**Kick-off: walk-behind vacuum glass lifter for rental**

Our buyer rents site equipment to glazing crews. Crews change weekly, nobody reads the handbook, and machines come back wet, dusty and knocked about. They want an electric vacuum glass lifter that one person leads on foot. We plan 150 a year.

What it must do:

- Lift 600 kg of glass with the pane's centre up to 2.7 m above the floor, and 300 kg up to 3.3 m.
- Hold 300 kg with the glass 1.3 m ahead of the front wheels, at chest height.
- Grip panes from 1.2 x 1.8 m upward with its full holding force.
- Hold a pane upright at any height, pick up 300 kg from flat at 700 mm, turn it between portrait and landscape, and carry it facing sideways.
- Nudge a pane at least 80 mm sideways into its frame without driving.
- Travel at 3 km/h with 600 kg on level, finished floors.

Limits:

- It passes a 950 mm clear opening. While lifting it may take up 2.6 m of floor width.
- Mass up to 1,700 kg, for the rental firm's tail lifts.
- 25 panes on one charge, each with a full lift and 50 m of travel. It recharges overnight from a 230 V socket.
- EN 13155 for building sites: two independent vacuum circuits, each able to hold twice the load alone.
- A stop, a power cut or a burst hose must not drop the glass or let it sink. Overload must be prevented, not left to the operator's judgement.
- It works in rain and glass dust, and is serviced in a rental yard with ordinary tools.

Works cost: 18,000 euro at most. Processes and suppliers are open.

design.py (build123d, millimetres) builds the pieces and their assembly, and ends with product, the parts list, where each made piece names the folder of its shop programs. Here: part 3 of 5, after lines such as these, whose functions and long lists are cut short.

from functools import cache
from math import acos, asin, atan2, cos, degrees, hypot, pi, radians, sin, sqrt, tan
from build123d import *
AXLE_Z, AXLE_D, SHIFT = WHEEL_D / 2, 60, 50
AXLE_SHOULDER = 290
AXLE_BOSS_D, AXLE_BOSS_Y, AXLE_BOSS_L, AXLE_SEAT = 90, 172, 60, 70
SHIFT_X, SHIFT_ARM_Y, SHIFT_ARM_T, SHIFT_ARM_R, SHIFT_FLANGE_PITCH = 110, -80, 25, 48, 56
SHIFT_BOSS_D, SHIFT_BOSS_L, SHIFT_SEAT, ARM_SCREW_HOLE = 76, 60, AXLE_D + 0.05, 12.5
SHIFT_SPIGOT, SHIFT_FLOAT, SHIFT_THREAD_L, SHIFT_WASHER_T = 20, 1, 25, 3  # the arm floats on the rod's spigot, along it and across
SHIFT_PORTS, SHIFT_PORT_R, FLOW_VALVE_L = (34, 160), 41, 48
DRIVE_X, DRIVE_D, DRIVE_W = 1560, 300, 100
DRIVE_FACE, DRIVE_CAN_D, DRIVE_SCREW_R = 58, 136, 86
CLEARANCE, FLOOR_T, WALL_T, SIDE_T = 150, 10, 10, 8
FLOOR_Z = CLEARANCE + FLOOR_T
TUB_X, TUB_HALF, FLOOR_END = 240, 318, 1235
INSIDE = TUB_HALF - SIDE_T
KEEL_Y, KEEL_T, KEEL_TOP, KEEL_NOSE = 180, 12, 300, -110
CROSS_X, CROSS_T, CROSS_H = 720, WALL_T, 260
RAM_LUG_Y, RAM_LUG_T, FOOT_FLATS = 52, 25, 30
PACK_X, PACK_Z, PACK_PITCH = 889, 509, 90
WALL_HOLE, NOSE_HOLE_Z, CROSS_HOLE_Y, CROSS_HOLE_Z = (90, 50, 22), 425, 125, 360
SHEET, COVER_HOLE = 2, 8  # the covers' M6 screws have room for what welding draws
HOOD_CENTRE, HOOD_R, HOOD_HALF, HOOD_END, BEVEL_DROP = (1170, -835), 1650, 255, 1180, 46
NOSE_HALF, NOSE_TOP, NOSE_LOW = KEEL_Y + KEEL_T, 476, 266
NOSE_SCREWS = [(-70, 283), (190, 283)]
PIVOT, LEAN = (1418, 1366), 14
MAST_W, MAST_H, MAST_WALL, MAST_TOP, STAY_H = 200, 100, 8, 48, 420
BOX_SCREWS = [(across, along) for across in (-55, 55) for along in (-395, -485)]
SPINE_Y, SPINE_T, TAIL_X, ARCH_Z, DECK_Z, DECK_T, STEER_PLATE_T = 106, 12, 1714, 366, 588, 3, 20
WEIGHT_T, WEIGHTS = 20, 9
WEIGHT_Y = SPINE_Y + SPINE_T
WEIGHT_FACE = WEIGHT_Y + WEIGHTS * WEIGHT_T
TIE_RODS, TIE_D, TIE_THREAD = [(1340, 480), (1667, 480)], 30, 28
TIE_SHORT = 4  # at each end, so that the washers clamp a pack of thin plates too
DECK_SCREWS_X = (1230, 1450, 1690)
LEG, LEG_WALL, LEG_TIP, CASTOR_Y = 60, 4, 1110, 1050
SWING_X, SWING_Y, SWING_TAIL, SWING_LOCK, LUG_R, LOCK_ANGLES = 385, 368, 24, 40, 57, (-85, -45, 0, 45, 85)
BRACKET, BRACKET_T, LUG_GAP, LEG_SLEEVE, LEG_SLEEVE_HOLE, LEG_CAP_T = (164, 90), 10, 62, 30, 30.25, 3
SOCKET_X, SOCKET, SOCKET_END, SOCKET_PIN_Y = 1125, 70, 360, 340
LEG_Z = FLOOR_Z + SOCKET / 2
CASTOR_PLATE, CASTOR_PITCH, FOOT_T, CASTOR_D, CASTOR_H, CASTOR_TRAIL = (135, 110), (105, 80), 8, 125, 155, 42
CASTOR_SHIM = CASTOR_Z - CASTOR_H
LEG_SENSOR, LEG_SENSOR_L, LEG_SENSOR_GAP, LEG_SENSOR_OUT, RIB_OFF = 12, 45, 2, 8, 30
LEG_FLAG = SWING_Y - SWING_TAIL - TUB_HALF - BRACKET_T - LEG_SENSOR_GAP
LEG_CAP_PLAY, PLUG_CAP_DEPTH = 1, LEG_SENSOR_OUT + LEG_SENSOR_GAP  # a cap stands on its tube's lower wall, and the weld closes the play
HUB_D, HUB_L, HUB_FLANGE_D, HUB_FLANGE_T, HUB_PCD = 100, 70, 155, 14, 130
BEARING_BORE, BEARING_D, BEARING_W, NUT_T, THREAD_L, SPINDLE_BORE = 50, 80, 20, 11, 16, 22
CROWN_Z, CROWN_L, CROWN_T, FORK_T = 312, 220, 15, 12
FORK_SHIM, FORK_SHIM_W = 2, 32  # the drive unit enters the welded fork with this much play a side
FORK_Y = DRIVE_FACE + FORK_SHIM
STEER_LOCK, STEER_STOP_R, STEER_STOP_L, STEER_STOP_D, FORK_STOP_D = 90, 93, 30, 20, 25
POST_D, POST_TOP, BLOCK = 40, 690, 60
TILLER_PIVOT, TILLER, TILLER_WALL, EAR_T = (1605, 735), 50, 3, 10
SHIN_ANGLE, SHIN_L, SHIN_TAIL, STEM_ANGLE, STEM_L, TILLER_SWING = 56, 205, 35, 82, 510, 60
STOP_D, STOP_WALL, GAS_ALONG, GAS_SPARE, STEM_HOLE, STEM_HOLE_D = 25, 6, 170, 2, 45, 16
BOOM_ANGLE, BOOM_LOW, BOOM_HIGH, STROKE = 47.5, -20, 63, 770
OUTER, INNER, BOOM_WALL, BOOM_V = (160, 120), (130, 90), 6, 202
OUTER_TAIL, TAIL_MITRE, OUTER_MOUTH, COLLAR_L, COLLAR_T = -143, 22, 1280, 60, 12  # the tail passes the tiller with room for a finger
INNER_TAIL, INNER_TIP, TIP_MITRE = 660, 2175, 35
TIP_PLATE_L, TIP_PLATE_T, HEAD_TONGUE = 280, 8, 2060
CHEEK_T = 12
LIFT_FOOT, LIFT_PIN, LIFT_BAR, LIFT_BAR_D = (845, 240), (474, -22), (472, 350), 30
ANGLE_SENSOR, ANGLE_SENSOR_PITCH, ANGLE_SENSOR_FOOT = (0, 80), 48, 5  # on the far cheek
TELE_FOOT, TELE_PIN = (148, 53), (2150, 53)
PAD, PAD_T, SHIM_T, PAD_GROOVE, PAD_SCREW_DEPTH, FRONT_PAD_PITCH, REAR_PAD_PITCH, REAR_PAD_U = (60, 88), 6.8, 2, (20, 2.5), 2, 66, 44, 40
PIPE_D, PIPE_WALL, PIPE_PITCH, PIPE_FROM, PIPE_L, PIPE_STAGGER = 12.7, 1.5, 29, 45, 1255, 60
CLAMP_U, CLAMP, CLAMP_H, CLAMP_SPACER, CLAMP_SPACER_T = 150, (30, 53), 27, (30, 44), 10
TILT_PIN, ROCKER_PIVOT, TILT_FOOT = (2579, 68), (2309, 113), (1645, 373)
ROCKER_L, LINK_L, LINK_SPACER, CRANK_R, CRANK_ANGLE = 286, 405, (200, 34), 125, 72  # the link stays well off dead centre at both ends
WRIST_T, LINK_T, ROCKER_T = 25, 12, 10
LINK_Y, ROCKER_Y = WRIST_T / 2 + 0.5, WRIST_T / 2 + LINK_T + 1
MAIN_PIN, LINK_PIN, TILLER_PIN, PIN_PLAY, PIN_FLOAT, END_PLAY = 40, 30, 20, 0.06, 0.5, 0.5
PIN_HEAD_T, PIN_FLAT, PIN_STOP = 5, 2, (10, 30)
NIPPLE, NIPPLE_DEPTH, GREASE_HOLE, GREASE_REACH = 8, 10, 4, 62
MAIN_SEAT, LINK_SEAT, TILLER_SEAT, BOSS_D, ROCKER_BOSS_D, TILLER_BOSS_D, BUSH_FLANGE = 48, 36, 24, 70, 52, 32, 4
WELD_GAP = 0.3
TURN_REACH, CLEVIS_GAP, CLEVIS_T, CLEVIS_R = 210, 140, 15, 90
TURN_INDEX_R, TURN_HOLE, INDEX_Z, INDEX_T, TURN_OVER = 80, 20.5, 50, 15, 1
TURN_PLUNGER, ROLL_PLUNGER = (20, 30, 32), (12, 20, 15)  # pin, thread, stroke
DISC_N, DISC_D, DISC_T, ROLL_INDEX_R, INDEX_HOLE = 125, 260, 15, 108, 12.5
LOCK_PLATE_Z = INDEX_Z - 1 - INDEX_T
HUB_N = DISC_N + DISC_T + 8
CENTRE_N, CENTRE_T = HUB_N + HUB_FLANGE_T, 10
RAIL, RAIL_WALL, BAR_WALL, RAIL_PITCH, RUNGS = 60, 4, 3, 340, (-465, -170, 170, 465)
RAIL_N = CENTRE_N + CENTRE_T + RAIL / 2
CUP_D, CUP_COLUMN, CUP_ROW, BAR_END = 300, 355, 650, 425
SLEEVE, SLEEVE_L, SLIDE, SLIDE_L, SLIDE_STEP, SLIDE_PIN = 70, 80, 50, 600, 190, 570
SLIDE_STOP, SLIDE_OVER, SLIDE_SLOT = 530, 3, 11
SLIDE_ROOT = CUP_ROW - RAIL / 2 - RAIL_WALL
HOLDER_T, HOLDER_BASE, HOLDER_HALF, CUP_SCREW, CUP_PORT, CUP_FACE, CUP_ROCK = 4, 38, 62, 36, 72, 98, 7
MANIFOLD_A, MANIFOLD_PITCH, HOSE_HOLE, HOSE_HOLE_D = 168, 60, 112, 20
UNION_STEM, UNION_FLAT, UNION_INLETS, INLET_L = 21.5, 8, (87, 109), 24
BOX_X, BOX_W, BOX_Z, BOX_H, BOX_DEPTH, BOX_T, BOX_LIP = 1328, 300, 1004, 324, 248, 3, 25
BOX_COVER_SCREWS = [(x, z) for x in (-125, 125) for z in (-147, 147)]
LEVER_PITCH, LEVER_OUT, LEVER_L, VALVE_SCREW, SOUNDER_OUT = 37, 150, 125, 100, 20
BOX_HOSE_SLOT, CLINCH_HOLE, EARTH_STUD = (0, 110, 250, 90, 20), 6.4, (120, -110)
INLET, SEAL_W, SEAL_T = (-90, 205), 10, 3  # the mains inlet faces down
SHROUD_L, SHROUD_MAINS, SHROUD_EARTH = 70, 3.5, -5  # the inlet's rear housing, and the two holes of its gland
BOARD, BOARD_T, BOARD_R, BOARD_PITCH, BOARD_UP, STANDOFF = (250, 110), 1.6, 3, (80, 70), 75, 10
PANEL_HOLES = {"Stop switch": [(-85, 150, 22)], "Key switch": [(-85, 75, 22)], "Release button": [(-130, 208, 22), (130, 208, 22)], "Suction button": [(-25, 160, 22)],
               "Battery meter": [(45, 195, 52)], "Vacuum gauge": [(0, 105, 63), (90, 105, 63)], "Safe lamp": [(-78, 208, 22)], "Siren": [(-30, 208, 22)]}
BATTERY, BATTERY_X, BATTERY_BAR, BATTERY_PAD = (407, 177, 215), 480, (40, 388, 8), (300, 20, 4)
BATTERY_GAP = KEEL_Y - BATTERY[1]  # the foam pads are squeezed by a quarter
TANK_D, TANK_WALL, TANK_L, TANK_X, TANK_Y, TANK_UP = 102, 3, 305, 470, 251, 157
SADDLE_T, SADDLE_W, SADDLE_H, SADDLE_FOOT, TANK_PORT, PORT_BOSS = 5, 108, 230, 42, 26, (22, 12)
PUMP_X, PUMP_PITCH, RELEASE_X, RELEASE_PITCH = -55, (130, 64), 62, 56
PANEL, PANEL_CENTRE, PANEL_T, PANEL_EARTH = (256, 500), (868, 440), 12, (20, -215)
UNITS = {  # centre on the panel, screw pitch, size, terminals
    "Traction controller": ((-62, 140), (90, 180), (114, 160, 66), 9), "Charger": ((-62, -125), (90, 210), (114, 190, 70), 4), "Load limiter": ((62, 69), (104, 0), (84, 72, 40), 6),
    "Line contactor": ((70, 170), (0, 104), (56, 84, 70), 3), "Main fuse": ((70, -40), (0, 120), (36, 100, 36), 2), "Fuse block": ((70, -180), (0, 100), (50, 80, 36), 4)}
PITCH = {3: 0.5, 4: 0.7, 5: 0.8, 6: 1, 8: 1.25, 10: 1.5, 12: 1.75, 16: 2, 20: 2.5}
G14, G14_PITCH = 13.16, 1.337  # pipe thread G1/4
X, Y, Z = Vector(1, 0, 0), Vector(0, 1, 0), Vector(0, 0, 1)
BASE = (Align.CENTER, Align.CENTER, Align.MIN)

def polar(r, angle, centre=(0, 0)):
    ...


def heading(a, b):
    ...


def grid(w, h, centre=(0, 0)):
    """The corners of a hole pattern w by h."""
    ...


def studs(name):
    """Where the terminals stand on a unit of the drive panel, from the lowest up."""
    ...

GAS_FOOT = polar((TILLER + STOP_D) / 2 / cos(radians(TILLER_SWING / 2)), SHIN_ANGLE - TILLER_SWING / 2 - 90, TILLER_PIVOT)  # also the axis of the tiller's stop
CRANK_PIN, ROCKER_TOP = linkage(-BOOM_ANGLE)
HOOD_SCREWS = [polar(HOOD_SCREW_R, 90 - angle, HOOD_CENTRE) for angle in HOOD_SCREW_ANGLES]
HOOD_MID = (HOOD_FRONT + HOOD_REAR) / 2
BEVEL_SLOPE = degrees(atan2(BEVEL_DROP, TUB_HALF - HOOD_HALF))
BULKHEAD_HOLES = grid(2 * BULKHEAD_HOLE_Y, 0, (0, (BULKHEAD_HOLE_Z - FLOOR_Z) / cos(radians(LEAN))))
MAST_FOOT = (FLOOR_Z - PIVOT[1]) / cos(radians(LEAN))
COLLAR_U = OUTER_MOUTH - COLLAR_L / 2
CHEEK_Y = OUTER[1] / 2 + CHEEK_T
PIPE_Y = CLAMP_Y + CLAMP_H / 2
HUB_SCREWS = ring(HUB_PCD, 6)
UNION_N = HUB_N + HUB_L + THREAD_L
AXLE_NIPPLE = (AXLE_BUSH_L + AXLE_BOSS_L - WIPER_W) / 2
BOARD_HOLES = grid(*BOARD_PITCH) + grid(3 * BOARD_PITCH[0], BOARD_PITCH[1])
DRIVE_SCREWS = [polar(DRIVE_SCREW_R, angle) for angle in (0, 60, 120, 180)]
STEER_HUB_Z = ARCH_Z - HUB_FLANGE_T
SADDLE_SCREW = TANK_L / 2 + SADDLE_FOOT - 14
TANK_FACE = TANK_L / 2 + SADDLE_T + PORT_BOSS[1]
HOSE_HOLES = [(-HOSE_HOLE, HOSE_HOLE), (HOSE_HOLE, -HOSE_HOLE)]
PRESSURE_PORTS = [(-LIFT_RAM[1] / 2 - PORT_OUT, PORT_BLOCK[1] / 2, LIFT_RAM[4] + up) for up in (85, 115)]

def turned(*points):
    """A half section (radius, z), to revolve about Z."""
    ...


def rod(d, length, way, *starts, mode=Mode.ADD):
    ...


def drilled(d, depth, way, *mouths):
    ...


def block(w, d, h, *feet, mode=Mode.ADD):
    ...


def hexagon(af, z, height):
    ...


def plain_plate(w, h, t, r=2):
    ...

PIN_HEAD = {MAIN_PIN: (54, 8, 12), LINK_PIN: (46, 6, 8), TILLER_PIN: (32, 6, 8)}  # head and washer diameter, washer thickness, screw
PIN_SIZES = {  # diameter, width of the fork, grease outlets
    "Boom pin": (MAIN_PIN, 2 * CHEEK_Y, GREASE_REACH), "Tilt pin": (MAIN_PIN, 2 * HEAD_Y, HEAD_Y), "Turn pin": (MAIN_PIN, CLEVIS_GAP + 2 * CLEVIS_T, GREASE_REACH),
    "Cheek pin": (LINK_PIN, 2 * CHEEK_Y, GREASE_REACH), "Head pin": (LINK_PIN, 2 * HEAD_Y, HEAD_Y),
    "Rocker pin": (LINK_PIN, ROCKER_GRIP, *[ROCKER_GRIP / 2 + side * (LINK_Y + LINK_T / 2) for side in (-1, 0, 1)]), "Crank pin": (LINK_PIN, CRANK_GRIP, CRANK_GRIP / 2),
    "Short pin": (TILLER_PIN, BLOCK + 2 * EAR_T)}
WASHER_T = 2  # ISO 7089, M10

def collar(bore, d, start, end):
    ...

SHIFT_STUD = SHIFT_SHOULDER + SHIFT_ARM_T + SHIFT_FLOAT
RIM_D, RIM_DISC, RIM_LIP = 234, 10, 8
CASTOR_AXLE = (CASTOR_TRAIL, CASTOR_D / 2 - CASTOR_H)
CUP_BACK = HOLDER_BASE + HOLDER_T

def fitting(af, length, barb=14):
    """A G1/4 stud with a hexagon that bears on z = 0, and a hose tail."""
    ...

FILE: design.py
@cache
def make_vacuum_filter():
    with BuildPart() as part:
        add(fitting(19, 60))
        rod(42, 44, Z, (0, 0, 10))
    return part.part


@cache
def make_battery():
    with BuildPart() as part:
        Box(*BATTERY, align=BASE)
        fillet(part.edges().filter_by(Axis.Z), 8)
        rod(20, 14, Z, *[(x, y, BATTERY[2]) for x, y in grid(BATTERY[0] - 70, 0, (0, 0))])
    return part.part


@cache
def make_battery_pad():
    return plain_plate(*BATTERY_PAD)


@cache
def make_pump_block():
    """Gear pump, relief and check valve of the power pack: two M10 holes in the face y = 0, G3/8 ports toward +x."""
    with BuildPart() as part:
        block(124, 170, 80, (0, 85, -40))
        rod(22, 16, X, (62, 110, 0), (62, 145, 0))
        rod(24, 30, -X, (-62, 110, 0))
        drilled(10, 22, Y, *[(x, 0, 0) for x, _ in grid(PACK_PITCH, 0)])
    return part.part


@cache
def make_pump_motor():
    with BuildPart() as part:
        rod(128, 180, Z, (0, 105, 40))
        fillet(part.edges().group_by(Axis.Z)[-1], 10)
        block(50, 56, 70, (84, 105, 110))  # its contactor
    return part.part


@cache
def make_oil_tank():
    with BuildPart() as part:
        block(210, 200, 250, (0, 105, -290))
        fillet(part.edges().filter_by(Axis.Z), 20)
        rod(36, 26, Z, (-80, 175, -40))
    return part.part


@cache
def make_valve_bank():
    """Four spools with their switches; it hangs from the box's top at z = 0, its ports below."""
    with BuildPart() as part:
        block(2 * VALVE_SCREW + 24, 70, 90, (0, 0, -125))
        block(24, 50, 35, *[(x, y, -35) for x, y in grid(2 * VALVE_SCREW, 0)])
        for k in range(4):
            x = (k - 1.5) * LEVER_PITCH
            block(5, 30, 30, (x - 9, 0, -35), (x + 9, 0, -35))
            rod(8, 20, X, (x - 10, 0, -18))
            rod(18, 14, -Z, (x, -18, -125), (x, 18, -125))
        rod(20, 14, -Z, (-VALVE_SCREW, -18, -125), (-VALVE_SCREW, 18, -125))
        drilled(8, 18, -Z, *grid(2 * VALVE_SCREW, 0))
    return part.part


@cache
def make_valve_lever():
    """It rocks about X; its heel stops on the bank."""
    with BuildPart() as part:
        revolve(turned((0, 0), (4.5, 0), (4.5, LEVER_L - 22), (9, LEVER_L - 22), (13, LEVER_L), (12, LEVER_L + 8), (6, LEVER_L + 13), (0, LEVER_L + 13)), Axis.Z)
        block(12.6, 44, 22, (0, 0, -12))
        drilled(8.1, 14, X, (-7, 0, 0))
    return part.part


def panel_device(d, depth, *above):
    """It passes a round panel hole and is held by a ring nut; above: its half section over the panel."""
    with BuildPart() as part:
        revolve(turned((0, -depth), (d / 2 - 1, -depth), (d / 2 - 1, -16), (d / 2, -16), (d / 2, 0), *above, (0, above[-1][1])), Axis.Z)
    return part.part


@cache
def make_stop_switch():
    return panel_device(22, 50, (15, 0), (15, 12), (9, 12), (9, 22), (28, 24), (28, 36), (18, 46))


@cache
def make_key_switch():
    with BuildPart() as part:
        add(panel_device(22, 45, (15, 0), (15, 8), (11, 12)))
        block(22, 3, 24, (0, 0, 12))
    return part.part


@cache
def make_push_button():
    return panel_device(22, 40, (15, 0), (15, 9), (11, 9), (11, 12))


@cache
def make_release_button():
    """It lies 10 deep in its shroud."""
    return panel_device(22, 40, (18, 0), (18, 22), (15, 22), (15, 9), (11, 9), (11, 12))


@cache
def make_safe_lamp():
    return panel_device(22, 40, (15, 0), (15, 8), (13, 20), (7, 27))


@cache
def make_siren():
    return panel_device(22, 45, (15, 0), (15, 16), (12, 18))


@cache
def make_battery_meter():
    return panel_device(52, 50, (29, 0), (29, 4), (25, 6))


@cache
def make_vacuum_gauge():
    """With a tee and the plug of its contact on its back."""
    with BuildPart() as part:
        add(panel_device(63, 36, (35, 0), (35, 5), (31, 7)))
        rod(9, 14, -Z, (-12, 0, -36), (12, 0, -36))
    return part.part


@cache
def make_charging_socket():
    return panel_device(22, 36, (17, 0), (17, 10), (14, 14))


@cache
def make_inlet_shroud():
    """It screws onto the inlet and shuts in its terminals; its gland seals and grips the mains cable and the earth wire."""
    gland = SHROUD_L - 14
    with BuildPart() as part:
        revolve(turned((11, 0), (18, 0), (18, gland - 4), (14, gland), (0, gland), (0, gland - 4), (14, gland - 4), (14, 13), (11, 13)), Axis.Z)
        add(hexagon(24, gland, 14))
        drilled(8, 18, -Z, (SHROUD_MAINS, 0, SHROUD_L))
        drilled(4, 18, -Z, (SHROUD_EARTH, 0, SHROUD_L))
    return part.part


@cache
def ring_nut(d):
    return collar(d, d + 8, 0, 6)


@cache
def make_sounder():
    """A disc horn on a strap, which lies on x = 0 with its M8 stud toward -x."""
    with BuildPart() as part:
        block(4, 26, 100, (2, 0, -84))
        rod(8, 14, -X, (0, 0, 0))
        block(40, 6, 24, (24, 10, -84))
        rod(104, 30, Y, (74, -15, -78))
        rod(50, 46, Y, (74, -23, -78))
    return part.part


def flanged_unit(name):
    """A boxed unit on a 4 mm foot, which is screwed to the drive panel."""
    _, pitch, (w, h, deep), _ = UNITS[name]
    with BuildPart() as part:
        Box(max(w, pitch[0] + 16), max(h, pitch[1] + 16), 4, align=BASE)
        block(w, h, deep - 4, (0, 0, 4))
        rod(10, 12, Z, *studs(name))
        drilled(5.5, 4, Z, *grid(*pitch))
    return part.part


@cache
def make_traction_controller():
    return flanged_unit("Traction controller")


@cache
def make_charger():
    return flanged_unit("Charger")


@cache
def make_load_limiter():
    return flanged_unit("Load limiter")


@cache
def make_line_contactor():
    return flanged_unit("Line contactor")


@cache
def make_main_fuse():
    return flanged_unit("Main fuse")


@cache
def make_fuse_block():
    return flanged_unit("Fuse block")


# ---------------------------------------------------------------- where each copy stands

SIDES = (-1, 1)  # near, far


def spot(at, way=Z, across=None):
    """A place whose z axis points along way."""
    return Location(Plane(at, z_dir=way, x_dir=across))


def uprights(inner, t):
    """Near and far place of a plate that is drawn in x and z."""
    return [spot((0, y, 0), -Y, X) for y in (-inner, inner + t)]


def layers(frame, inner, t):
    """Near and far place of a plate that is drawn in the frame's x and y."""
    return [frame * Pos(0, 0, z) for z in (-inner - t, inner)]


def ends(frame, half):
    """Two places that look outward along the frame's z."""
    return [frame * spot((0, 0, side * half), side * Z, X) for side in SIDES]


def on(frames, *places):
    return [frame * place for frame in frames for place in places]


def points(centres, z=0, way=Z):
    return [spot((x, y, z), way, X) for x, y in centres]


def ram_ends(frame, foot, tip):
    """Barrel and rod of a ram between two pins of a frame whose z lies along the pins."""
    way = (tip[0] - foot[0], tip[1] - foot[1], 0)
    return [[frame * spot((*at, 0), way, (way[1], -way[0], 0))] for at in (foot, tip)]


SIDE_VIEW = spot((0, 0, 0), -Y, X)
MAST = Pos(PIVOT[0], 0, PIVOT[1]) * Rot(0, LEAN, 0)
BULKHEAD = MAST * spot((-MAST_W / 2 - WALL_T, 0, MAST_FOOT - MAST_W / 2 * tan(radians(LEAN))), X, Y)
HOOD = Pos(HOOD_CENTRE[0], 0, HOOD_CENTRE[1])
BOOM = spot((PIVOT[0], 0, PIVOT[1]), Y, (-cos(radians(BOOM_ANGLE)), 0, sin(radians(BOOM_ANGLE))))
BOOM_TUBE = BOOM * spot((0, BOOM_V, 0), X, Y)
ROCKER = BOOM * Pos(*ROCKER_PIVOT) * Rot(0, 0, heading(ROCKER_PIVOT, ROCKER_TOP))
LINK = BOOM * Pos(*ROCKER_TOP) * Rot(0, 0, heading(ROCKER_TOP, CRANK_PIN))
WRIST = BOOM * Pos(*TILT_PIN) * Rot(0, 0, -BOOM_ANGLE)
TURN = spot((WRIST * Pos(TURN_REACH, 0, 0)).position, Z, -X)  # y points to the pane
HEAD = spot(TURN.position, -Y, X)  # z points to the pane
FRAME = HEAD * Pos(0, 0, RAIL_N)
CUPS = [FRAME * Pos(column * CUP_COLUMN, row * CUP_ROW) * Rot(0, 0, turn) for row, column, turn in ((1, -1, 180), (1, 1, 180), (0, -1, 0), (0, 1, 180), (-1, -1, 0), (-1, 1, 0))]
BARS = [FRAME, FRAME * Rot(0, 0, 180)]
STEERING = Pos(DRIVE_X, 0, STEER_HUB_Z)
DRIVE = spot((DRIVE_X, 0, DRIVE_D / 2), -Y, X)
KNEE = polar(SHIN_L, SHIN_ANGLE, TILLER_PIVOT)
SHIN = Pos(TILLER_PIVOT[0], 0, TILLER_PIVOT[1]) * Rot(0, 90 - SHIN_ANGLE, 0)
STEM = Pos(KNEE[0], 0, KNEE[1]) * Rot(0, 90 - STEM_ANGLE, 0)
TILLER_HEAD = STEM * Pos(0, 0, STEM_L)
GAS_Y = BLOCK / 2 + EAR_T
GAS_TIP = polar(GAS_ALONG, SHIN_ANGLE, TILLER_PIVOT)
HUBS = [*[spot((0, side * AXLE_SHOULDER, AXLE_Z), side * Y, X) for side in SIDES], STEERING, HEAD * Pos(0, 0, HUB_N)]
UNION = HEAD * Pos(0, 0, UNION_N) * Rot(0, 0, heading((0, 0), HOSE_HOLES[0]))
SHIFT_RAM = spot((SHIFT_X, KEEL_Y, AXLE_Z), -Y, X)
AXLE_BOSSES = ends(SIDE_VIEW * Pos(0, AXLE_Z), AXLE_BOSS_Y)[::-1]
SWINGS = [Pos(SWING_X, side * SWING_Y, LEG_Z) for side in SIDES]
CASTORS = [spot((x, side * CASTOR_Y, CASTOR_H), Z, side * X) for x in (SWING_X, SOCKET_X) for side in SIDES]
PLUG_LEGS = [spot((SOCKET_X, side * WEIGHT_Y, LEG_Z), side * Y, X) for side in SIDES]
BOXES = [Pos(BOX_X, side * MAST_H / 2, BOX_Z) for side in SIDES]
VALVES = BOXES[0] * Pos(0, -LEVER_OUT, BOX_H / 2 - BOX_T)
SWITCHES = BOXES[1] * Pos(0, 0, BOX_H / 2)
CHARGING = BOXES[1] * spot((*INLET, -BOX_H / 2), -Z, X)
RELAYS = BOXES[1] * spot((0, 0, BOARD_UP), Y, -X)
PACK = Pos(PACK_X, -INSIDE, PACK_Z)
DRIVE_PANEL = spot((PANEL_CENTRE[0], INSIDE, PANEL_CENTRE[1]), -Y, X)
SADDLES = [Pos(TANK_X, side * TANK_Y, FLOOR_Z) for side in SIDES]
PIPES = {(side, up): BOOM * spot((PIPE_FROM + PIPE_STAGGER * (up > 0), BOOM_V + up * PIPE_PITCH / 2, side * PIPE_Y), X, Y) for side in SIDES for up in SIDES}
CLAMPS = [at for u in (CLAMP_U, COLLAR_U) for at in ends(BOOM * Pos(u, BOOM_V), CHEEK_Y)]


def tube_faces(frame, h, w):
    """Places on the bottom, top, near and far face of a boom tube, which look outward; x lies along the tube."""
    return [frame * spot(way * half, way, Z) for way, half in ((-X, h / 2), (X, h / 2), (-Y, w / 2), (Y, w / 2))]


def hood_bevel_place(side):
    return HOOD * Rot(0, HOOD_MID, 0) * Pos(0, side * HOOD_HALF, HOOD_R) * Rot(-side * BEVEL_SLOPE, 0, 0)


def panel_places(name, below=False):
    return [SWITCHES * spot((x, y, -BOX_T * below), -Z if below else Z, X) for x, y, d in PANEL_HOLES[name]]


FRONT_FACES = tube_faces(BOOM_TUBE * Pos(0, 0, COLLAR_U), *OUTER)
REAR_FACES = tube_faces(BOOM_TUBE * Pos(0, 0, INNER_TAIL + REAR_PAD_U), *INNER)

# Each pin: the place of its middle, with z toward its head and x toward its stop
PINS = {
    "Boom pin": [BOOM, BOOM * Pos(*LIFT_PIN) * Rot(0, 0, 90)],
    "Tilt pin": [BOOM * Pos(*TILT_PIN) * Rot(0, 0, 180)],
    "Turn pin": [TURN * Rot(0, 0, -90)],
    "Cheek pin": [BOOM * Pos(*TELE_FOOT) * Rot(0, 0, 180)],
    "Head pin": [BOOM * Pos(*at) for at in (TELE_PIN, ROCKER_PIVOT, TILT_FOOT)],
    "Rocker pin": [ROCKER * Pos(ROCKER_L, 0) * Rot(0, 0, 180)],
    "Crank pin": [LINK * Pos(LINK_L, 0) * Rot(0, 0, 140)],
    "Short pin": [SIDE_VIEW * Pos(*TILLER_PIVOT)],
}
LOAD_PINS = [name for name in PINS if PIN_SIZES[name][2:]]


def pin_tails(*names):
    return [middle * spot((0, 0, -PIN_SIZES[name][1] / 2 - PIN_FLOAT), -Z, X) for name in names for middle in PINS[name]]


def pin_stops(*names):
    return [head * Pos(PIN_SIZES[name][0] / 2 + PIN_FLAT + END_PLAY + PIN_STOP[0] / 2, 0) for name in names for head in AT[name]]


AT = {name: on(middles, Pos(0, 0, PIN_SIZES[name][1] / 2)) for name, middles in PINS.items()}
AT["Boom pin stop"] = pin_stops("Boom pin", "Cheek pin", "Rocker pin", "Crank pin")
AT["Head pin stop"] = pin_stops("Tilt pin", "Head pin", "Turn pin")
AT["Pin nipple"] = [head * Pos(0, 0, PIN_HEAD_T) for name in LOAD_PINS for head in AT[name]]
AT["Large washer"] = pin_tails("Boom pin", "Tilt pin", "Turn pin") + [at for centre in TIE_RODS for at in ends(SIDE_VIEW * Pos(*centre), WEIGHT_FACE)]
AT["Link washer"] = pin_tails("Cheek pin", "Head pin", "Rocker pin", "Crank pin")
AT["Small washer"] = pin_tails("Short pin")
AT["Large pin screw"] = on(AT["Large washer"], Pos(0, 0, PIN_HEAD[MAIN_PIN][1]))
AT["Link pin screw"] = on(AT["Link washer"], Pos(0, 0, PIN_HEAD[LINK_PIN][1]))
AT["Small pin screw"] = on(AT["Small washer"], Pos(0, 0, PIN_HEAD[TILLER_PIN][1]))
AT["Lift ram barrel"], AT["Lift ram rod"] = ram_ends(SIDE_VIEW, LIFT_FOOT, polar(hypot(*LIFT_PIN), 180 - BOOM_ANGLE - heading((0, 0), LIFT_PIN), PIVOT))
AT["Telescope ram barrel"], AT["Telescope ram rod"] = ram_ends(BOOM, TELE_FOOT, TELE_PIN)
AT["Tilt ram barrel"], AT["Tilt ram rod"] = (on(at, Rot(0, 0, 180)) for at in ram_ends(BOOM, TILT_FOOT, ROCKER_TOP))
AT["Gas spring barrel"], AT["Gas spring rod"] = ram_ends(Pos(0, GAS_Y + 5, 0) * SIDE_VIEW, GAS_TIP, GAS_FOOT)
AT.update({
    # chassis
    "Floor": [Pos(0, 0, CLEARANCE)],
    "Side plate": uprights(INSIDE, SIDE_T),
    "Front plate": [spot((TUB_X, 0, FLOOR_Z), X, Y)],
    "Keel": uprights(KEEL_Y, KEEL_T),
    "Axle boss": AXLE_BOSSES,
    "Axle bush": on(AXLE_BOSSES, spot((0, 0, 0), -Z, X)),
    "Axle wiper": on(AXLE_BOSSES, Pos(0, 0, AXLE_BOSS_L)),
    "Axle nipple": on(AXLE_BOSSES, spot(((WELD_GAP - AXLE_BOSS_D) / 2, 0, AXLE_NIPPLE), -X)),

    "Cross wall": [spot((CROSS_X, 0, FLOOR_Z), X, Y)],
    "Wall grommet": [spot((TUB_X, 0, NOSE_HOLE_Z), -X, Y), *[spot((CROSS_X, side * CROSS_HOLE_Y, CROSS_HOLE_Z), -X, Y) for side in SIDES]],
    "Ram lug": uprights(RAM_LUG_Y, RAM_LUG_T),
    "Foot pin": [spot((LIFT_FOOT[0], 0, LIFT_FOOT[1]), Y, Z)],
    "Foot screw": [Pos(LIFT_FOOT[0], side * (RAM_LUG_Y + RAM_LUG_T / 2), LIFT_FOOT[1] + FOOT_FLATS / 2) for side in SIDES],
    "Pressure sensor": on(AT["Lift ram barrel"], *[spot(at, Y, X) for at in PRESSURE_PORTS]),
    "Bulkhead": [BULKHEAD],
    "Bulkhead grommet": on([BULKHEAD], *points(BULKHEAD_HOLES, WALL_T)),
    "Mast": [MAST],
    "Mast cap": [MAST * Pos(0, 0, MAST_TOP)],
    "Pivot boss": [BOOM * Pos(0, 0, BUSH_FLANGE + END_PLAY - OUTER[1] / 2)],
    "Main bush": [*ends(BOOM, OUTER[1] / 2 - BUSH_FLANGE - END_PLAY), *ends(WRIST, INNER[1] / 2 - BUSH_FLANGE - END_PLAY), *ends(TURN, CLEVIS_GAP / 2 - BUSH_FLANGE - END_PLAY)],
    "Mast stay": [MAST * spot((MAST_W / 2, 0, MAST_FOOT + (MAST_W / 2 + WALL_T) * tan(radians(LEAN)) + STAY_H / 2), X, Y)],
    "Spine cheek": uprights(SPINE_Y, SPINE_T),
    "Steering plate": [Pos(DRIVE_X, 0, ARCH_Z)],
    "Tail plate": [spot((TAIL_X - WALL_T, 0, (ARCH_Z + DECK_Z - DECK_T) / 2), X, Y)],
    "Deck cover": [Pos(0, 0, DECK_Z - DECK_T)],
    "Deck screw": [Pos(x, side * (SPINE_Y + SPINE_T / 2), DECK_Z) for x in DECK_SCREWS_X for side in SIDES],
    "Counterweight": [at for k in range(WEIGHTS) for at in uprights(WEIGHT_Y + k * WEIGHT_T, WEIGHT_T)],
    "Tie rod": [SIDE_VIEW * Pos(*centre, TIE_SHORT - WEIGHT_FACE) for centre in TIE_RODS],
    # covers
    "Hood crown": [HOOD],
    "Hood bevel near": [hood_bevel_place(-1)],
    "Hood bevel far": [hood_bevel_place(1)],
    "Hood skirt": uprights(TUB_HALF, SHEET),
    "Hood screw": [at for centre in HOOD_SCREWS for at in ends(SIDE_VIEW * Pos(*centre), TUB_HALF + SHEET)],
    "Nose top": [SIDE_VIEW * Pos(0, 0, -NOSE_HALF)],
    "Nose side": uprights(NOSE_HALF, SHEET),
    "Nose screw": [at for centre in NOSE_SCREWS for at in ends(SIDE_VIEW * Pos(*centre), NOSE_HALF + SHEET)],
    # front axle, hubs and wheels
    "Front axle": [SIDE_VIEW * Pos(0, AXLE_Z)],
    "Shift arm": [SIDE_VIEW * Pos(0, AXLE_Z, -SHIFT_ARM_Y - SHIFT_ARM_T / 2)],
    "Shift boss": [SIDE_VIEW * Pos(0, AXLE_Z, -SHIFT_ARM_Y - SHIFT_BOSS_L / 2)],
    "Arm screw": [spot((-SHIFT_ARM_R, SHIFT_ARM_Y, AXLE_Z), -X)],
    "Shift ram barrel": [SHIFT_RAM],
    "Shift ram rod": [SHIFT_RAM],
    "Flow valve": [SHIFT_RAM * spot((0, SHIFT_PORT_R, z), Y, X) for z in SHIFT_PORTS],
    "Shift washer": [SHIFT_RAM * Pos(0, 0, SHIFT_STUD)],
    "Shift nut": [SHIFT_RAM * Pos(0, 0, SHIFT_STUD + SHIFT_WASHER_T)],
    "Shift ram screw": on([SHIFT_RAM], *points(grid(SHIFT_FLANGE_PITCH, SHIFT_FLANGE_PITCH), -KEEL_T, -Z)),
    "Bearing hub": HUBS,
    "Bearing cone": on(HUBS, Pos(), spot((0, 0, HUB_L), -Z, X)),
    "Bearing cup": on(HUBS, Pos(), spot((0, 0, HUB_L), -Z, X)),
    "Locknut": on(HUBS, Pos(0, 0, HUB_L)),
    "Front tyre": on(HUBS[:2], Pos(0, 0, HUB_FLANGE_T)),
    "Front rim": on(HUBS[:2], Pos(0, 0, HUB_FLANGE_T)),
    "Wheel bolt": on(HUBS[:2], *points(HUB_SCREWS, HUB_FLANGE_T + RIM_DISC)),
    # drive and tiller
    "Steering screw": on([STEERING], *points(HUB_SCREWS, HUB_FLANGE_T + STEER_PLATE_T)),
    "Steering spindle": [STEERING],
    "Fork crown": [Pos(DRIVE_X, 0, CROWN_Z)],
    "Fork stop": [Pos(DRIVE_X + STEER_STOP_R, 0, CROWN_Z + CROWN_T)],
    "Steering stop": [Pos(DRIVE_X - (STEER_STOP_D + FORK_STOP_D) / 2, side * STEER_STOP_R, ARCH_Z - STEER_STOP_L) for side in SIDES],
    "Fork cheek": layers(DRIVE, FORK_Y, FORK_T)[::-1],
    "Fork shim": [at for turn in (0, 120) for at in layers(DRIVE * Rot(0, 0, turn), DRIVE_FACE, FORK_SHIM)],
    "Drive gearbox": [DRIVE],
    "Drive wheel": [DRIVE],
    "Drive motor": [DRIVE],
    "Drive brake": [DRIVE],
    "Drive screw": [DRIVE * at for side in (1, -1) for at in points(DRIVE_SCREWS, side * (FORK_Y + FORK_T), side * Z)],
    "Tiller block": [Pos(DRIVE_X, 0, POST_TOP - BLOCK)],
    "Block screw": [spot((DRIVE_X + side * BLOCK / 2, 0, POST_TOP - BLOCK / 2), side * X) for side in SIDES],
    "Tiller ear": uprights(BLOCK / 2, EAR_T),
    "Tiller stop": [SIDE_VIEW * Pos(*GAS_FOOT, -BLOCK / 2)],
    "Tiller shin": [SHIN],
    "Tiller stem": [STEM],
    "Stem grommet": [STEM * spot((-TILLER / 2, 0, STEM_HOLE), -X)],
    "Tiller boss": [SIDE_VIEW * Pos(*TILLER_PIVOT, 2 + END_PLAY - BLOCK / 2)],
    "Tiller bush": ends(SIDE_VIEW * Pos(*TILLER_PIVOT), BLOCK / 2 - 2 - END_PLAY),
    "Spring pad": [SHIN * spot((0, TILLER / 2, GAS_ALONG), Y, X)],
    "Shoulder screw": [spot((x, GAS_Y, z), Y) for x, z in (GAS_FOOT, GAS_TIP)],
    "Tiller head": [TILLER_HEAD],
    "Tiller grip": [TILLER_HEAD * spot((20, side * 55, 100), side * Y, X) for side in SIDES],
    "Throttle": [TILLER_HEAD * spot((-30, side * 55, 145), side * Y, -side * X) for side in SIDES],
    "Belly button": [TILLER_HEAD],
    "Head bolt": [TILLER_HEAD * spot((0, -TILLER / 2, -25), -Y)],
    "Head nut": [TILLER_HEAD * spot((0, TILLER / 2, -25), Y)],
    # stabilizers
    "Leg bracket": [spot((SWING_X, side * TUB_HALF, LEG_Z), side * Y, X) for side in SIDES],
    "Leg lug": [at for swing, turn in zip(SWINGS, (0, 180)) for at in layers(swing * Rot(0, 0, turn), LUG_GAP / 2, BRACKET_T)],
    "Swing leg": [swing * spot((0, 0, 0), side * Y, X) for swing, side in zip(SWINGS, SIDES)],
    "Leg sleeve": on(SWINGS, Pos(0, 0, -LEG / 2)),
    "Leg rib": [spot((SWING_X + RIB_OFF, side * (INSIDE + KEEL_Y + KEEL_T) / 2, (FLOOR_Z + LEG_Z + LUG_GAP / 2 + BRACKET_T) / 2), X, Y) for side in SIDES],
    "Leg pin": on(SWINGS, Pos(0, 0, LUG_GAP / 2 + BRACKET_T)),
    "Leg cap": [spot((x, side * y, LEG_Z - LEG_CAP_PLAY / 2), side * way, X) for x, y, way in ((SWING_X, LEG_TIP - LEG_CAP_T, Y), (SOCKET_X, WEIGHT_Y + PLUG_CAP_DEPTH + LEG_CAP_T, -Y)) for side in SIDES],
    "Leg flag": [swing * Pos(0, -side * (SWING_TAIL + LEG_FLAG / 2)) for swing, side in zip(SWINGS, SIDES)],
    "Leg sensor": [spot((x, side * y, LEG_Z), side * Y, X) for x, y in ((SWING_X, TUB_HALF + BRACKET_T), (SOCKET_X, WEIGHT_Y + LEG_SENSOR_OUT)) for side in SIDES],
    "Sensor nut": [spot((x, side * y, LEG_Z), side * way, X) for x, y, way in ((SWING_X, INSIDE, -Y), (SOCKET_X, WEIGHT_Y, Y)) for side in SIDES],
    "Leg socket": [spot((SOCKET_X, side * WEIGHT_Y, LEG_Z), side * Y, X) for side in SIDES],
    "Plug leg": PLUG_LEGS,
    "Leg lock pin": [*[Pos(SWING_X, side * (SWING_Y + SWING_LOCK), LEG_Z + LUG_GAP / 2 + BRACKET_T) for side in SIDES], *[Pos(SOCKET_X, side * SOCKET_PIN_Y, LEG_Z + SOCKET / 2) for side in SIDES]],
    "Castor foot": on(CASTORS, Pos(0, 0, CASTOR_SHIM)),
    "Castor shim": CASTORS,
    "Castor plate": CASTORS,
    "Castor fork": CASTORS,
    "Castor wheel": on(CASTORS, spot((0, *CASTOR_AXLE), X)),
    "Castor screw": on(CASTORS, *points(grid(*CASTOR_PITCH), -4, -Z)),
    # boom
    "Outer boom": [BOOM_TUBE],
    "Boom cap": [BOOM_TUBE * Pos(0, 0, OUTER_TAIL) * Rot(0, -TAIL_MITRE, 0) * Pos(0, 0, -4)],
    "Pivot cheek": layers(BOOM, OUTER[1] / 2, CHEEK_T),
    "Lift lug": layers(BOOM, OUTER[1] / 2, CHEEK_T),
    "Lifting bar": [BOOM * Pos(*LIFT_BAR, -CHEEK_Y)],
    "Collar bar": FRONT_FACES[:2],
    "Collar side": FRONT_FACES[2:],
    "Front pad": on(FRONT_FACES, Pos(0, 0, -BOOM_WALL - SHIM_T - PAD_T)),
    "Pad shim": on(FRONT_FACES, Pos(0, 0, -BOOM_WALL - SHIM_T)) + REAR_FACES,
    "Front pad screw": on(tube_faces(BOOM_TUBE * Pos(0, 0, COLLAR_U), OUTER[0] + 2 * COLLAR_T, 2 * CHEEK_Y), *points(grid(0, FRONT_PAD_PITCH))),
    "Boom pipe": list(PIPES.values()),
    "Pipe union": on(PIPES.values(), spot((0, 0, 0), -Z, Y), spot((0, 0, PIPE_L), Z, Y)),
    "Clamp spacer": CLAMPS,
    "Pipe clamp": on(CLAMPS, Pos(0, 0, CLAMP_SPACER_T)),
    "Clamp screw": on(CLAMPS, Pos(0, 0, CLAMP_SPACER_T + CLAMP_H)),
    "Angle sensor": [BOOM * Pos(*ANGLE_SENSOR, CHEEK_Y)],
    "Angle sensor screw": on([BOOM], *points(grid(ANGLE_SENSOR_PITCH, 0, ANGLE_SENSOR), CHEEK_Y + ANGLE_SENSOR_FOOT)),
    "Inner boom": [BOOM_TUBE],
    "Tip plate": [BOOM_TUBE * Pos(0, 0, INNER_TIP) * Rot(0, TIP_MITRE, 0) * Pos((INNER[0] / cos(radians(TIP_MITRE)) - TIP_PLATE_L) / 2 - 3, 0, 0)],
    "Head plate": layers(BOOM, INNER[1] / 2, CHEEK_T),
    "Rear pad": on(REAR_FACES, Pos(0, 0, SHIM_T)),
    "Rear pad screw": on(REAR_FACES, *points(grid(0, REAR_PAD_PITCH), SHIM_T + PAD_T - PAD_SCREW_DEPTH)),
    # tilt linkage and wrist
    "Rocker plate": layers(ROCKER, ROCKER_Y, ROCKER_T),
    "Rocker boss": [ROCKER * Pos(0, 0, BUSH_FLANGE + END_PLAY - INNER[1] / 2)],
    "Rocker bush": ends(ROCKER, INNER[1] / 2 - BUSH_FLANGE - END_PLAY),
    "Link plate": layers(LINK, LINK_Y, LINK_T),
    "Link spacer": [LINK * Pos(*LINK_SPACER, -LINK_Y)],
    "Link bush": [*ends(LINK, LINK_Y + LINK_T), *ends(LINK * Pos(LINK_L, 0), WRIST_T / 2)],
    "Wrist plate": [WRIST * Pos(0, 0, -WRIST_T / 2)],
    "Wrist rib": [WRIST * Rot(side * 90, 0, 0) * Pos(0, 0, -LINK_T / 2) for side in SIDES],
    "Tilt boss": [WRIST * Pos(0, 0, BUSH_FLANGE + END_PLAY - INNER[1] / 2)],
    "Turn boss": [TURN * Pos(0, 0, BUSH_FLANGE + END_PLAY - CLEVIS_GAP / 2)],
    "Index plate": [TURN * Pos(0, 0, INDEX_Z)],
    "Lock plate": [TURN * Pos(0, 0, LOCK_PLATE_Z)],
    "Upper clevis": [TURN * Pos(0, 0, CLEVIS_GAP / 2)],
    "Lower clevis": [TURN * Pos(0, 0, -CLEVIS_GAP / 2 - CLEVIS_T)],
    "Clevis disc": [HEAD * Pos(0, 0, DISC_N)],
    "Frame spindle": HUBS[3:],
    "Union shaft": [HEAD * Pos(0, 0, UNION_N)],
    "Union inlet": [HEAD * spot((-UNION_FLAT, 0, n), -X, Y) for n in UNION_INLETS],
    "Union housing": [UNION],
    "Turn plunger": [TURN * Pos(0, TURN_INDEX_R, CLEVIS_GAP / 2 + CLEVIS_T)],
    "Turn plunger pin": [TURN * Pos(0, TURN_INDEX_R, CLEVIS_GAP / 2 + CLEVIS_T)],
    "Roll plunger": [HEAD * spot((0, -ROLL_INDEX_R, DISC_N), -Z, X)],
    "Roll plunger pin": [HEAD * spot((0, -ROLL_INDEX_R, DISC_N), -Z, X)],
    # suction frame
    "Centre plate": [HEAD * Pos(0, 0, CENTRE_N)],
    "Hose grommet": on([HEAD], *points(HOSE_HOLES, CENTRE_N + CENTRE_T)),
    "Frame screw": on([HEAD], *points(HUB_SCREWS, CENTRE_N + CENTRE_T)),
    "Rail": [FRAME * spot((side * RAIL_PITCH / 2, 0, 0), side * Y, -side * X) for side in SIDES],
    "Rung": [FRAME * spot(((RAIL - RAIL_PITCH) / 2, a, 0), X, Y) for a in RUNGS],
    "Cup arm": [FRAME * spot((0, 0, 0), side * X, side * Y) for side in SIDES],
    "Crossbar": on(BARS, spot((0, CUP_ROW, 0), X, Y)),
    "Bar sleeve": on(BARS, *[spot((side * RAIL_PITCH / 2 - SLEEVE_L / 2, SLIDE_ROOT + SLEEVE / 2, 0), X, Y) for side in SIDES]),
    "Bar slide": on(BARS, *[spot((side * RAIL_PITCH / 2, SLIDE_ROOT, 0), -Y, side * X) for side in SIDES]),
    "Bar stop screw": on(BARS, *[spot((side * (RAIL_PITCH + RAIL) / 2, SLIDE_STOP, 0), side * X) for side in SIDES]),
    "Bar lock pin": on(BARS, *[spot((side * RAIL_PITCH / 2, SLIDE_PIN, -RAIL / 2), -Z, X) for side in SIDES]),
    "Bar plug": [FRAME * spot((side * BAR_END, row * CUP_ROW, 0), side * X, Y) for row in (1, 0, -1) for side in SIDES],
    "Cup holder": CUPS,
    "Cup plate": CUPS,
    "Cup seal": CUPS,
    "Cup screw": on(CUPS, *points(grid(2 * CUP_SCREW, 0), HOLDER_BASE, -Z)),
    "Cup spring": on(CUPS, *points(grid(2 * CUP_SCREW, 0), HOLDER_BASE, -Z)),
    "Cup valve": on(CUPS, spot((0, CUP_PORT, CUP_BACK + 10), -Z, X)),
    "Cup sleeve": on(CUPS, spot((0, -RAIL / 2 - END_PLAY, 0), Y, X)),
    "Cup bolt": on(CUPS, spot((0, RAIL / 2 + END_PLAY + HOLDER_T, 0), Y, X)),
    "Cup nut": on(CUPS, spot((0, -RAIL / 2 - END_PLAY - HOLDER_T, 0), -Y, X)),
    "Vacuum manifold": [HEAD * spot((0, side * MANIFOLD_A, CENTRE_N), -Z, side * X) for side in (1, -1)],
    "Manifold screw": on([HEAD], *points(grid(MANIFOLD_PITCH, 2 * MANIFOLD_A), CENTRE_N - 20, -Z)),
    # control boxes
    "Valve box": BOXES[:1],
    "Switch box": BOXES[1:],
    "Box screw": [MAST * spot((x, side * (MAST_H / 2 + BOX_T), z), side * Y) for side in SIDES for x, z in BOX_SCREWS],
    "Box grommet": [box * spot((BOX_HOSE_SLOT[0], side * BOX_HOSE_SLOT[1], -BOX_H / 2), -Z, X) for box, side in zip(BOXES, SIDES)],
    "Box cover": [BOXES[0] * Rot(180, 0, 0), BOXES[1]],
    "Box seal": [BOXES[1] * Pos(side * (BOX_W - SEAL_T) / 2, 0, 0) for side in SIDES],
    "Cover screw": [box * spot((x, side * (BOX_DEPTH + SHEET), z), side * Y) for box, side in zip(BOXES, SIDES) for x, z in BOX_COVER_SCREWS],
    "Clinch nut": [box * spot((x, side * (BOX_DEPTH - BOX_T), z), -side * Y) for box, side in zip(BOXES, SIDES) for x, z in BOX_COVER_SCREWS],
    "Earth stud": [BOXES[1] * spot((EARTH_STUD[0], 0, EARTH_STUD[1]), Y)],
    "Earth nut": [BOXES[1] * spot((EARTH_STUD[0], BOX_T, EARTH_STUD[1]), Y)],
    "Sounder": [box * Pos(BOX_W / 2 + SHEET, side * SOUNDER_OUT, 0) for box, side in zip(BOXES, SIDES)],
    "Sounder nut": [box * spot((BOX_W / 2, side * SOUNDER_OUT, 0), -X) for box, side in zip(BOXES, SIDES)],
    "Valve bank": [VALVES],
    "Valve lever": [VALVES * Pos((k - 1.5) * LEVER_PITCH, 0, -18) for k in range(4)],
    "Valve screw": on([VALVES], *points(grid(2 * VALVE_SCREW, 0), BOX_T)),
    **{name: panel_places(name) for name in PANEL_HOLES},
    "Charging socket": [CHARGING],
    "Inlet shroud": [CHARGING * spot((0, 0, -BOX_T), -Z, X)],
    "Switch nut": [at for name, cut in PANEL_HOLES.items() if cut[0][2] == 22 for at in panel_places(name, True)],
    "Meter nut": panel_places("Battery meter", True),
    "Gauge nut": panel_places("Vacuum gauge", True),
    "Standoff": on([RELAYS], *points(BOARD_HOLES)),
    "Relay board": [RELAYS * Pos(0, 0, STANDOFF)],
    "Board screw": on([RELAYS], *points(BOARD_HOLES, STANDOFF + BOARD_T)),
    # equipment in the tub
    "Battery": [Pos(BATTERY_X, side * BATTERY[1] / 2, FLOOR_Z) for side in SIDES],
    "Battery stop": [spot((BATTERY_X + side * (BATTERY[0] / 2 + BATTERY_GAP), 0, FLOOR_Z + 15), side * X, Y) for side in SIDES],
    "Battery pad": [*[spot((BATTERY_X, side * KEEL_Y, FLOOR_Z + 80), -side * Y, X) for side in SIDES], *[spot((BATTERY_X + side * (BATTERY[0] / 2 + BATTERY_GAP), 0, FLOOR_Z + 18), -side * X, Y) for side in SIDES]],
    "Battery bar": [Pos(BATTERY_X, 0, FLOOR_Z + BATTERY[2])],
    "Battery screw": [Pos(BATTERY_X, side * (KEEL_Y + KEEL_T / 2), FLOOR_Z + BATTERY[2] + BATTERY_BAR[2]) for side in SIDES],
    "Pump block": [PACK],
    "Pump motor": [PACK],
    "Oil tank": [PACK],
    "Side washer": [spot((x, side * TUB_HALF, z), side * Y) for side in SIDES for x, z in grid(PACK_PITCH, 0, (PACK_X, PACK_Z))],
    "Pack bolt": [spot((x, -TUB_HALF - WASHER_T, z), -Y) for x, z in grid(PACK_PITCH, 0, (PACK_X, PACK_Z))],
    "Drive panel": [DRIVE_PANEL],
    "Earth screw": [DRIVE_PANEL * Pos(*PANEL_EARTH, PANEL_T)],
    "Panel bolt": [spot((x, TUB_HALF + WASHER_T, z), Y) for x, z in grid(PACK_PITCH, 0, (PACK_X, PACK_Z))],
    **{name: [DRIVE_PANEL * Pos(*centre, PANEL_T)] for name, (centre, *_) in UNITS.items()},
    "Unit screw": [DRIVE_PANEL * at for centre, pitch, *_ in UNITS.values() for at in points(grid(*pitch, centre), PANEL_T + 4)],
    "Tank saddle": SADDLES,
    "Tank tube": on(SADDLES, spot((-TANK_L / 2, 0, TANK_UP), X)),
    "Saddle screw": on(SADDLES, *points(grid(2 * SADDLE_SCREW, 0), SADDLE_T)),
    "Vacuum pump": on(SADDLES, Pos(PUMP_X, 0, SADDLE_H)),
    "Pump screw": on(SADDLES, *points(grid(*PUMP_PITCH, (PUMP_X, 0)), SADDLE_H + 12)),
    "Release valve": on(SADDLES, Pos(RELEASE_X, 0, SADDLE_H)),
    "Release screw": on(SADDLES, *points(grid(0, RELEASE_PITCH, (RELEASE_X, 0)), SADDLE_H + 6)),
    "Vacuum filter": on(SADDLES, spot((RELEASE_X + 20, 0, SADDLE_H + 34), X)),
    "Port boss": on(SADDLES, *[spot((end * (TANK_L / 2 + SADDLE_T), side * TANK_PORT, TANK_UP), end * X) for end, side in ((1, -1), (1, 1), (-1, 1))]),
    "Check valve": on(SADDLES, spot((TANK_FACE, -TANK_PORT, TANK_UP), X)),
    "Hose tail": on(SADDLES, spot((TANK_FACE, TANK_PORT, TANK_UP), X)),
    "Vacuum switch": on(SADDLES, spot((-TANK_FACE, TANK_PORT, TANK_UP), -X)),
})

# Screws without a locknut are set with medium thread locker, and pipe threads with sealant
FASTENERS = {
    "Large pin screw": "ISO10642 M12x30", "Link pin screw": "ISO10642 M8x20", "Small pin screw": "ISO10642 M8x20", "Deck screw": "ISO7380 M6x12", "Hood screw": "ISO7380 M6x10", "Nose screw": "ISO7380 M6x12",
    "Arm screw": "ISO4762 M12x40", "Shift nut": "ISO7040 M16", "Shift ram screw": "ISO4762 M8x25", "Wheel bolt": "ISO4762 M10x25", "Steering screw": "ISO4762 M10x35", "Drive screw": "ISO4762 M10x30",
    "Block screw": "ISO4762 M10x25", "Head bolt": "ISO4762 M8x60", "Head nut": "ISO7040 M8", "Castor screw": "ISO4762 M8x16", "Front pad screw": "ISO7380 M10x25", "Clamp screw": "ISO4762 M8x45",
    "Rear pad screw": "ISO10642 M6x16", "Frame screw": "ISO4762 M10x25", "Cup screw": "ISO4762 M8x20", "Cup bolt": "ISO4017 M12x90", "Cup nut": "ISO7040 M12", "Manifold screw": "ISO4762 M5x25",
    "Box screw": "ISO4762 M8x12", "Cover screw": "ISO7380 M5x8", "Sounder nut": "ISO7040 M8", "Valve screw": "ISO4762 M8x16", "Board screw": "ISO4762 M3x6", "Battery screw": "ISO4762 M6x100",
    "Pack bolt": "ISO4017 M10x25", "Panel bolt": "ISO4017 M10x20", "Unit screw": "ISO4762 M5x12", "Saddle screw": "ISO4762 M8x16", "Pump screw": "ISO4762 M5x20", "Release screw": "ISO4762 M5x12",
    "Side washer": "ISO7089 M10", "Earth screw": "ISO4762 M5x8", "Earth nut": "ISO7040 M5", "Foot screw": "ISO4762 M10x50", "Bar stop screw": "ISO7380 M10x16",
    "Sensor nut": "ISO4035 M12x1", "Angle sensor screw": "ISO4762 M5x10", "Shift washer": "ISO7089 M16",
}


# ---------------------------------------------------------------- parts list

S235, S355, DC01, C45, ALLOY, BRONZE = "mild steel S235", "structural steel S355", "steel DC01", "steel C45", "alloy steel 42CrMo4", "phosphor bronze"
GREEN, BLACK, ZINC = "#45a02e paint", "black paint", "zinc steel"

MADE = [
    (S235, GREEN, "Floor, Side plate, Front plate, Cross wall, Bulkhead, Mast cap, Mast stay, Spine cheek, Tail plate, Deck cover, Battery stop, Battery bar, Boom cap, Leg bracket, Leg rib, Leg cap, Castor foot, Link spacer, Steering stop, Leg flag, Boom pin stop"),
    (S355, GREEN, "Keel, Axle boss, Ram lug, Mast, Pivot boss, Steering plate, Leg lug, Swing leg, Leg sleeve, Leg socket, Plug leg, Outer boom, Pivot cheek, Lift lug, Lifting bar, Collar bar, Collar side, Rocker plate, Rocker boss, Link plate, "
                  "Centre plate, Rail, Rung, Cup arm, Crossbar, Bar sleeve, Bar slide"),
    (S355, BLACK, "Shift arm, Shift boss, Steering spindle, Fork crown, Fork cheek, Inner boom, Tip plate, Head plate, Wrist plate, Wrist rib, Tilt boss, Turn boss, Index plate, Lock plate, Upper clevis, Lower clevis, Clevis disc, Frame spindle, "
                  "Tiller ear, Tiller stop, Tiller shin, Tiller stem"),
    (S235, BLACK, "Counterweight, Fork stop, Tiller block, Tiller boss, Spring pad, Tank saddle, Tank tube, Port boss, Head pin stop"),
    (DC01, BLACK, "Hood crown, Hood bevel near, Hood bevel far, Hood skirt, Nose top, Nose side, Valve box, Switch box, Box cover"),
    (S235, ZINC, "Drive panel, Cup holder, Cup sleeve, Boom pipe, Clamp spacer"),
    (DC01, ZINC, "Pad shim, Fork shim, Castor shim"),
    (C45, ZINC, "Tie rod, Large washer, Link washer, Small washer"),
    (C45, "blackened steel", "Bearing hub"),
    (ALLOY, ZINC, ", ".join([*PINS, "Foot pin"])),
    ("hardened shaft steel", "chrome", "Front axle"),
    (BRONZE, "bronze", "Axle bush, Main bush, Rocker bush, Link bush, Tiller bush"),
    ("PA6", "white plastic", "Front pad, Rear pad"),
    ("stainless steel 304", "stainless steel", "Cup spring"),
    ("FR4", "green plastic", "Relay board"),
]


def thread(male, d, start, end, pitch=None):
    return {"male": male, "d": d, "pitch": pitch or PITCH[d], "from": list(start), "to": list(end)}


def unit(name, *parts):
    """A bought unit: for each part its piece, finish, grams and threads."""
    return {piece: {"bought": name, "finish": finish, "grams": grams, **({"threads": threads} if threads else {})} for piece, finish, grams, *threads in parts}


G14_STUD = thread(True, G14, (0, 0, 0), (0, 0, -9), G14_PITCH)
NIPPLE_STUD = thread(True, NIPPLE, (0, 0, 0), (0, 0, -6.5))
DARK = "#4a4c50 paint"


def panel_thread(d):
    return thread(True, d, (0, 0, 0), (0, 0, -16), 1)


def nut_thread(d):
    return thread(False, d, (0, 0, 0), (0, 0, 6), 1)


BOUGHT = {
    **unit("hydraulic cylinder 80/50, 18 MPa, with load-holding valve, pilot line, hand lowering screw, foot nipple and two sensor ports",
           ("Lift ram barrel", "#8b8d90 paint", 21500, *[thread(False, G14, (x, y, z), (x, y - 12, z), G14_PITCH) for x, y, z in PRESSURE_PORTS]), ("Lift ram rod", "chrome", 16500)),
    **unit("hydraulic cylinder 55/40 x 770, 18 MPa, with a holding valve on each port, two pilot lines, 7.5 MPa relief on the piston side and home switch", ("Telescope ram barrel", DARK, 10000), ("Telescope ram rod", "chrome", 12800)),
    **unit("hydraulic cylinder 75/35, 18 MPa, with a holding valve and a 5 L/min restrictor on each port, and two pilot lines", ("Tilt ram barrel", BLACK, 7900), ("Tilt ram rod", "chrome", 4400)),
    **unit("hydraulic cylinder 40/25 x 100, rear flange, rod end with spigot 20 x 26 and M16",
           ("Shift ram barrel", BLACK, 2000, *[thread(False, 8, (x, y, 0), (x, y, 16)) for x, y in grid(SHIFT_FLANGE_PITCH, SHIFT_FLANGE_PITCH)],
            *[thread(False, G14, (0, SHIFT_PORT_R, z), (0, SHIFT_PORT_R - 12, z), G14_PITCH) for z in SHIFT_PORTS]),
           ("Shift ram rod", "chrome", 900, thread(True, 16, (0, 0, SHIFT_STUD), (0, 0, SHIFT_STUD + SHIFT_THREAD_L)))),
    **unit("pressure-compensated flow-control valve G1/4, 0.5 to 2 L/min, 25 MPa, with return check", ("Flow valve", ZINC, 150, G14_STUD)),
    **unit("pressure sensor G1/4, 0 to 25 MPa, 24 V, 4 to 20 mA", ("Pressure sensor", "stainless steel", 70, G14_STUD)),
    **unit("inclination sensor 24 V, 4 to 20 mA, IP67", ("Angle sensor", "black plastic", 80)),
    **unit("inductive proximity switch M12 x 1, flush, 4 mm, 24 V", ("Leg sensor", "chrome", 30, thread(True, LEG_SENSOR, (0, 0, 0), (0, 0, -LEG_SENSOR_L), 1))),
    **unit("gas spring 19/8, 800 N", ("Gas spring barrel", BLACK, 110), ("Gas spring rod", "chrome", 60)),
    # Each hub is packed with grease and shut by two Nilos rings, 0.3 thick, which count as part of the cones
    **unit("tapered roller bearing 32010 X, 50 x 80 x 20, with Nilos ring", ("Bearing cone", "steel", 250), ("Bearing cup", "steel", 120)),

    **unit("shaft nut with locking insert KMK 10, M50 x 1.5", ("Locknut", ZINC, 150, thread(False, BEARING_BORE, (0, 0, 0), (0, 0, NUT_T), 1.5))),
    **unit("solid rubber wheel 430 x 110 on a split steel rim, 1200 kg", ("Front tyre", "black rubber", 13500), ("Front rim", DARK, 8000)),
    **unit("drive wheel 300 x 100 with 24 V 1200 W motor, 36:1 gearbox, speed sensor and 10 Nm spring brake",
           ("Drive gearbox", DARK, 15000, *[thread(False, 10, (x, y, side * DRIVE_FACE), (x, y, side * (DRIVE_FACE - 22))) for x, y in DRIVE_SCREWS for side in SIDES]),
           ("Drive wheel", "black rubber", 12000), ("Drive motor", BLACK, 11000), ("Drive brake", "aluminium", 1800)),
    **unit("swivel castor 125 with brake, polyurethane, 400 kg", ("Castor plate", ZINC, 700), ("Castor fork", ZINC, 600), ("Castor wheel", "#d9631e plastic", 900)),
    **unit("tiller head 24 V with throttle, horn button, upright switch and belly switch", ("Tiller head", "dark grey plastic", 1500), ("Tiller grip", "black plastic", 250), ("Throttle", "#f0b428 plastic", 50), ("Belly button", "#f0b428 plastic", 120)),
    **unit("shoulder screw ISO 7379 10 x 10, M8", ("Shoulder screw", "blackened steel", 18, thread(True, 8, (0, 0, 0), (0, 0, -10)))),
    **unit("ball lock pin 20, grip 90", ("Leg pin", "stainless steel", 320)),
    **unit("ball lock pin 12, grip 90", ("Leg lock pin", "stainless steel", 130)),
    **unit("ball lock pin 12, grip 70", ("Bar lock pin", "stainless steel", 110)),
    **unit("spring index plunger 20, hardened pin, M30 x 1.5", ("Turn plunger", ZINC, 340, thread(True, TURN_PLUNGER[1], (0, 0, 0), (0, 0, -CLEVIS_T), 1.5)), ("Turn plunger pin", "black plastic", 290)),
    **unit("spring index plunger 12, M20 x 1.5, long", ("Roll plunger", ZINC, 140, thread(True, ROLL_PLUNGER[1], (0, 0, 0), (0, 0, -DISC_T), 1.5)), ("Roll plunger pin", "black plastic", 100)),
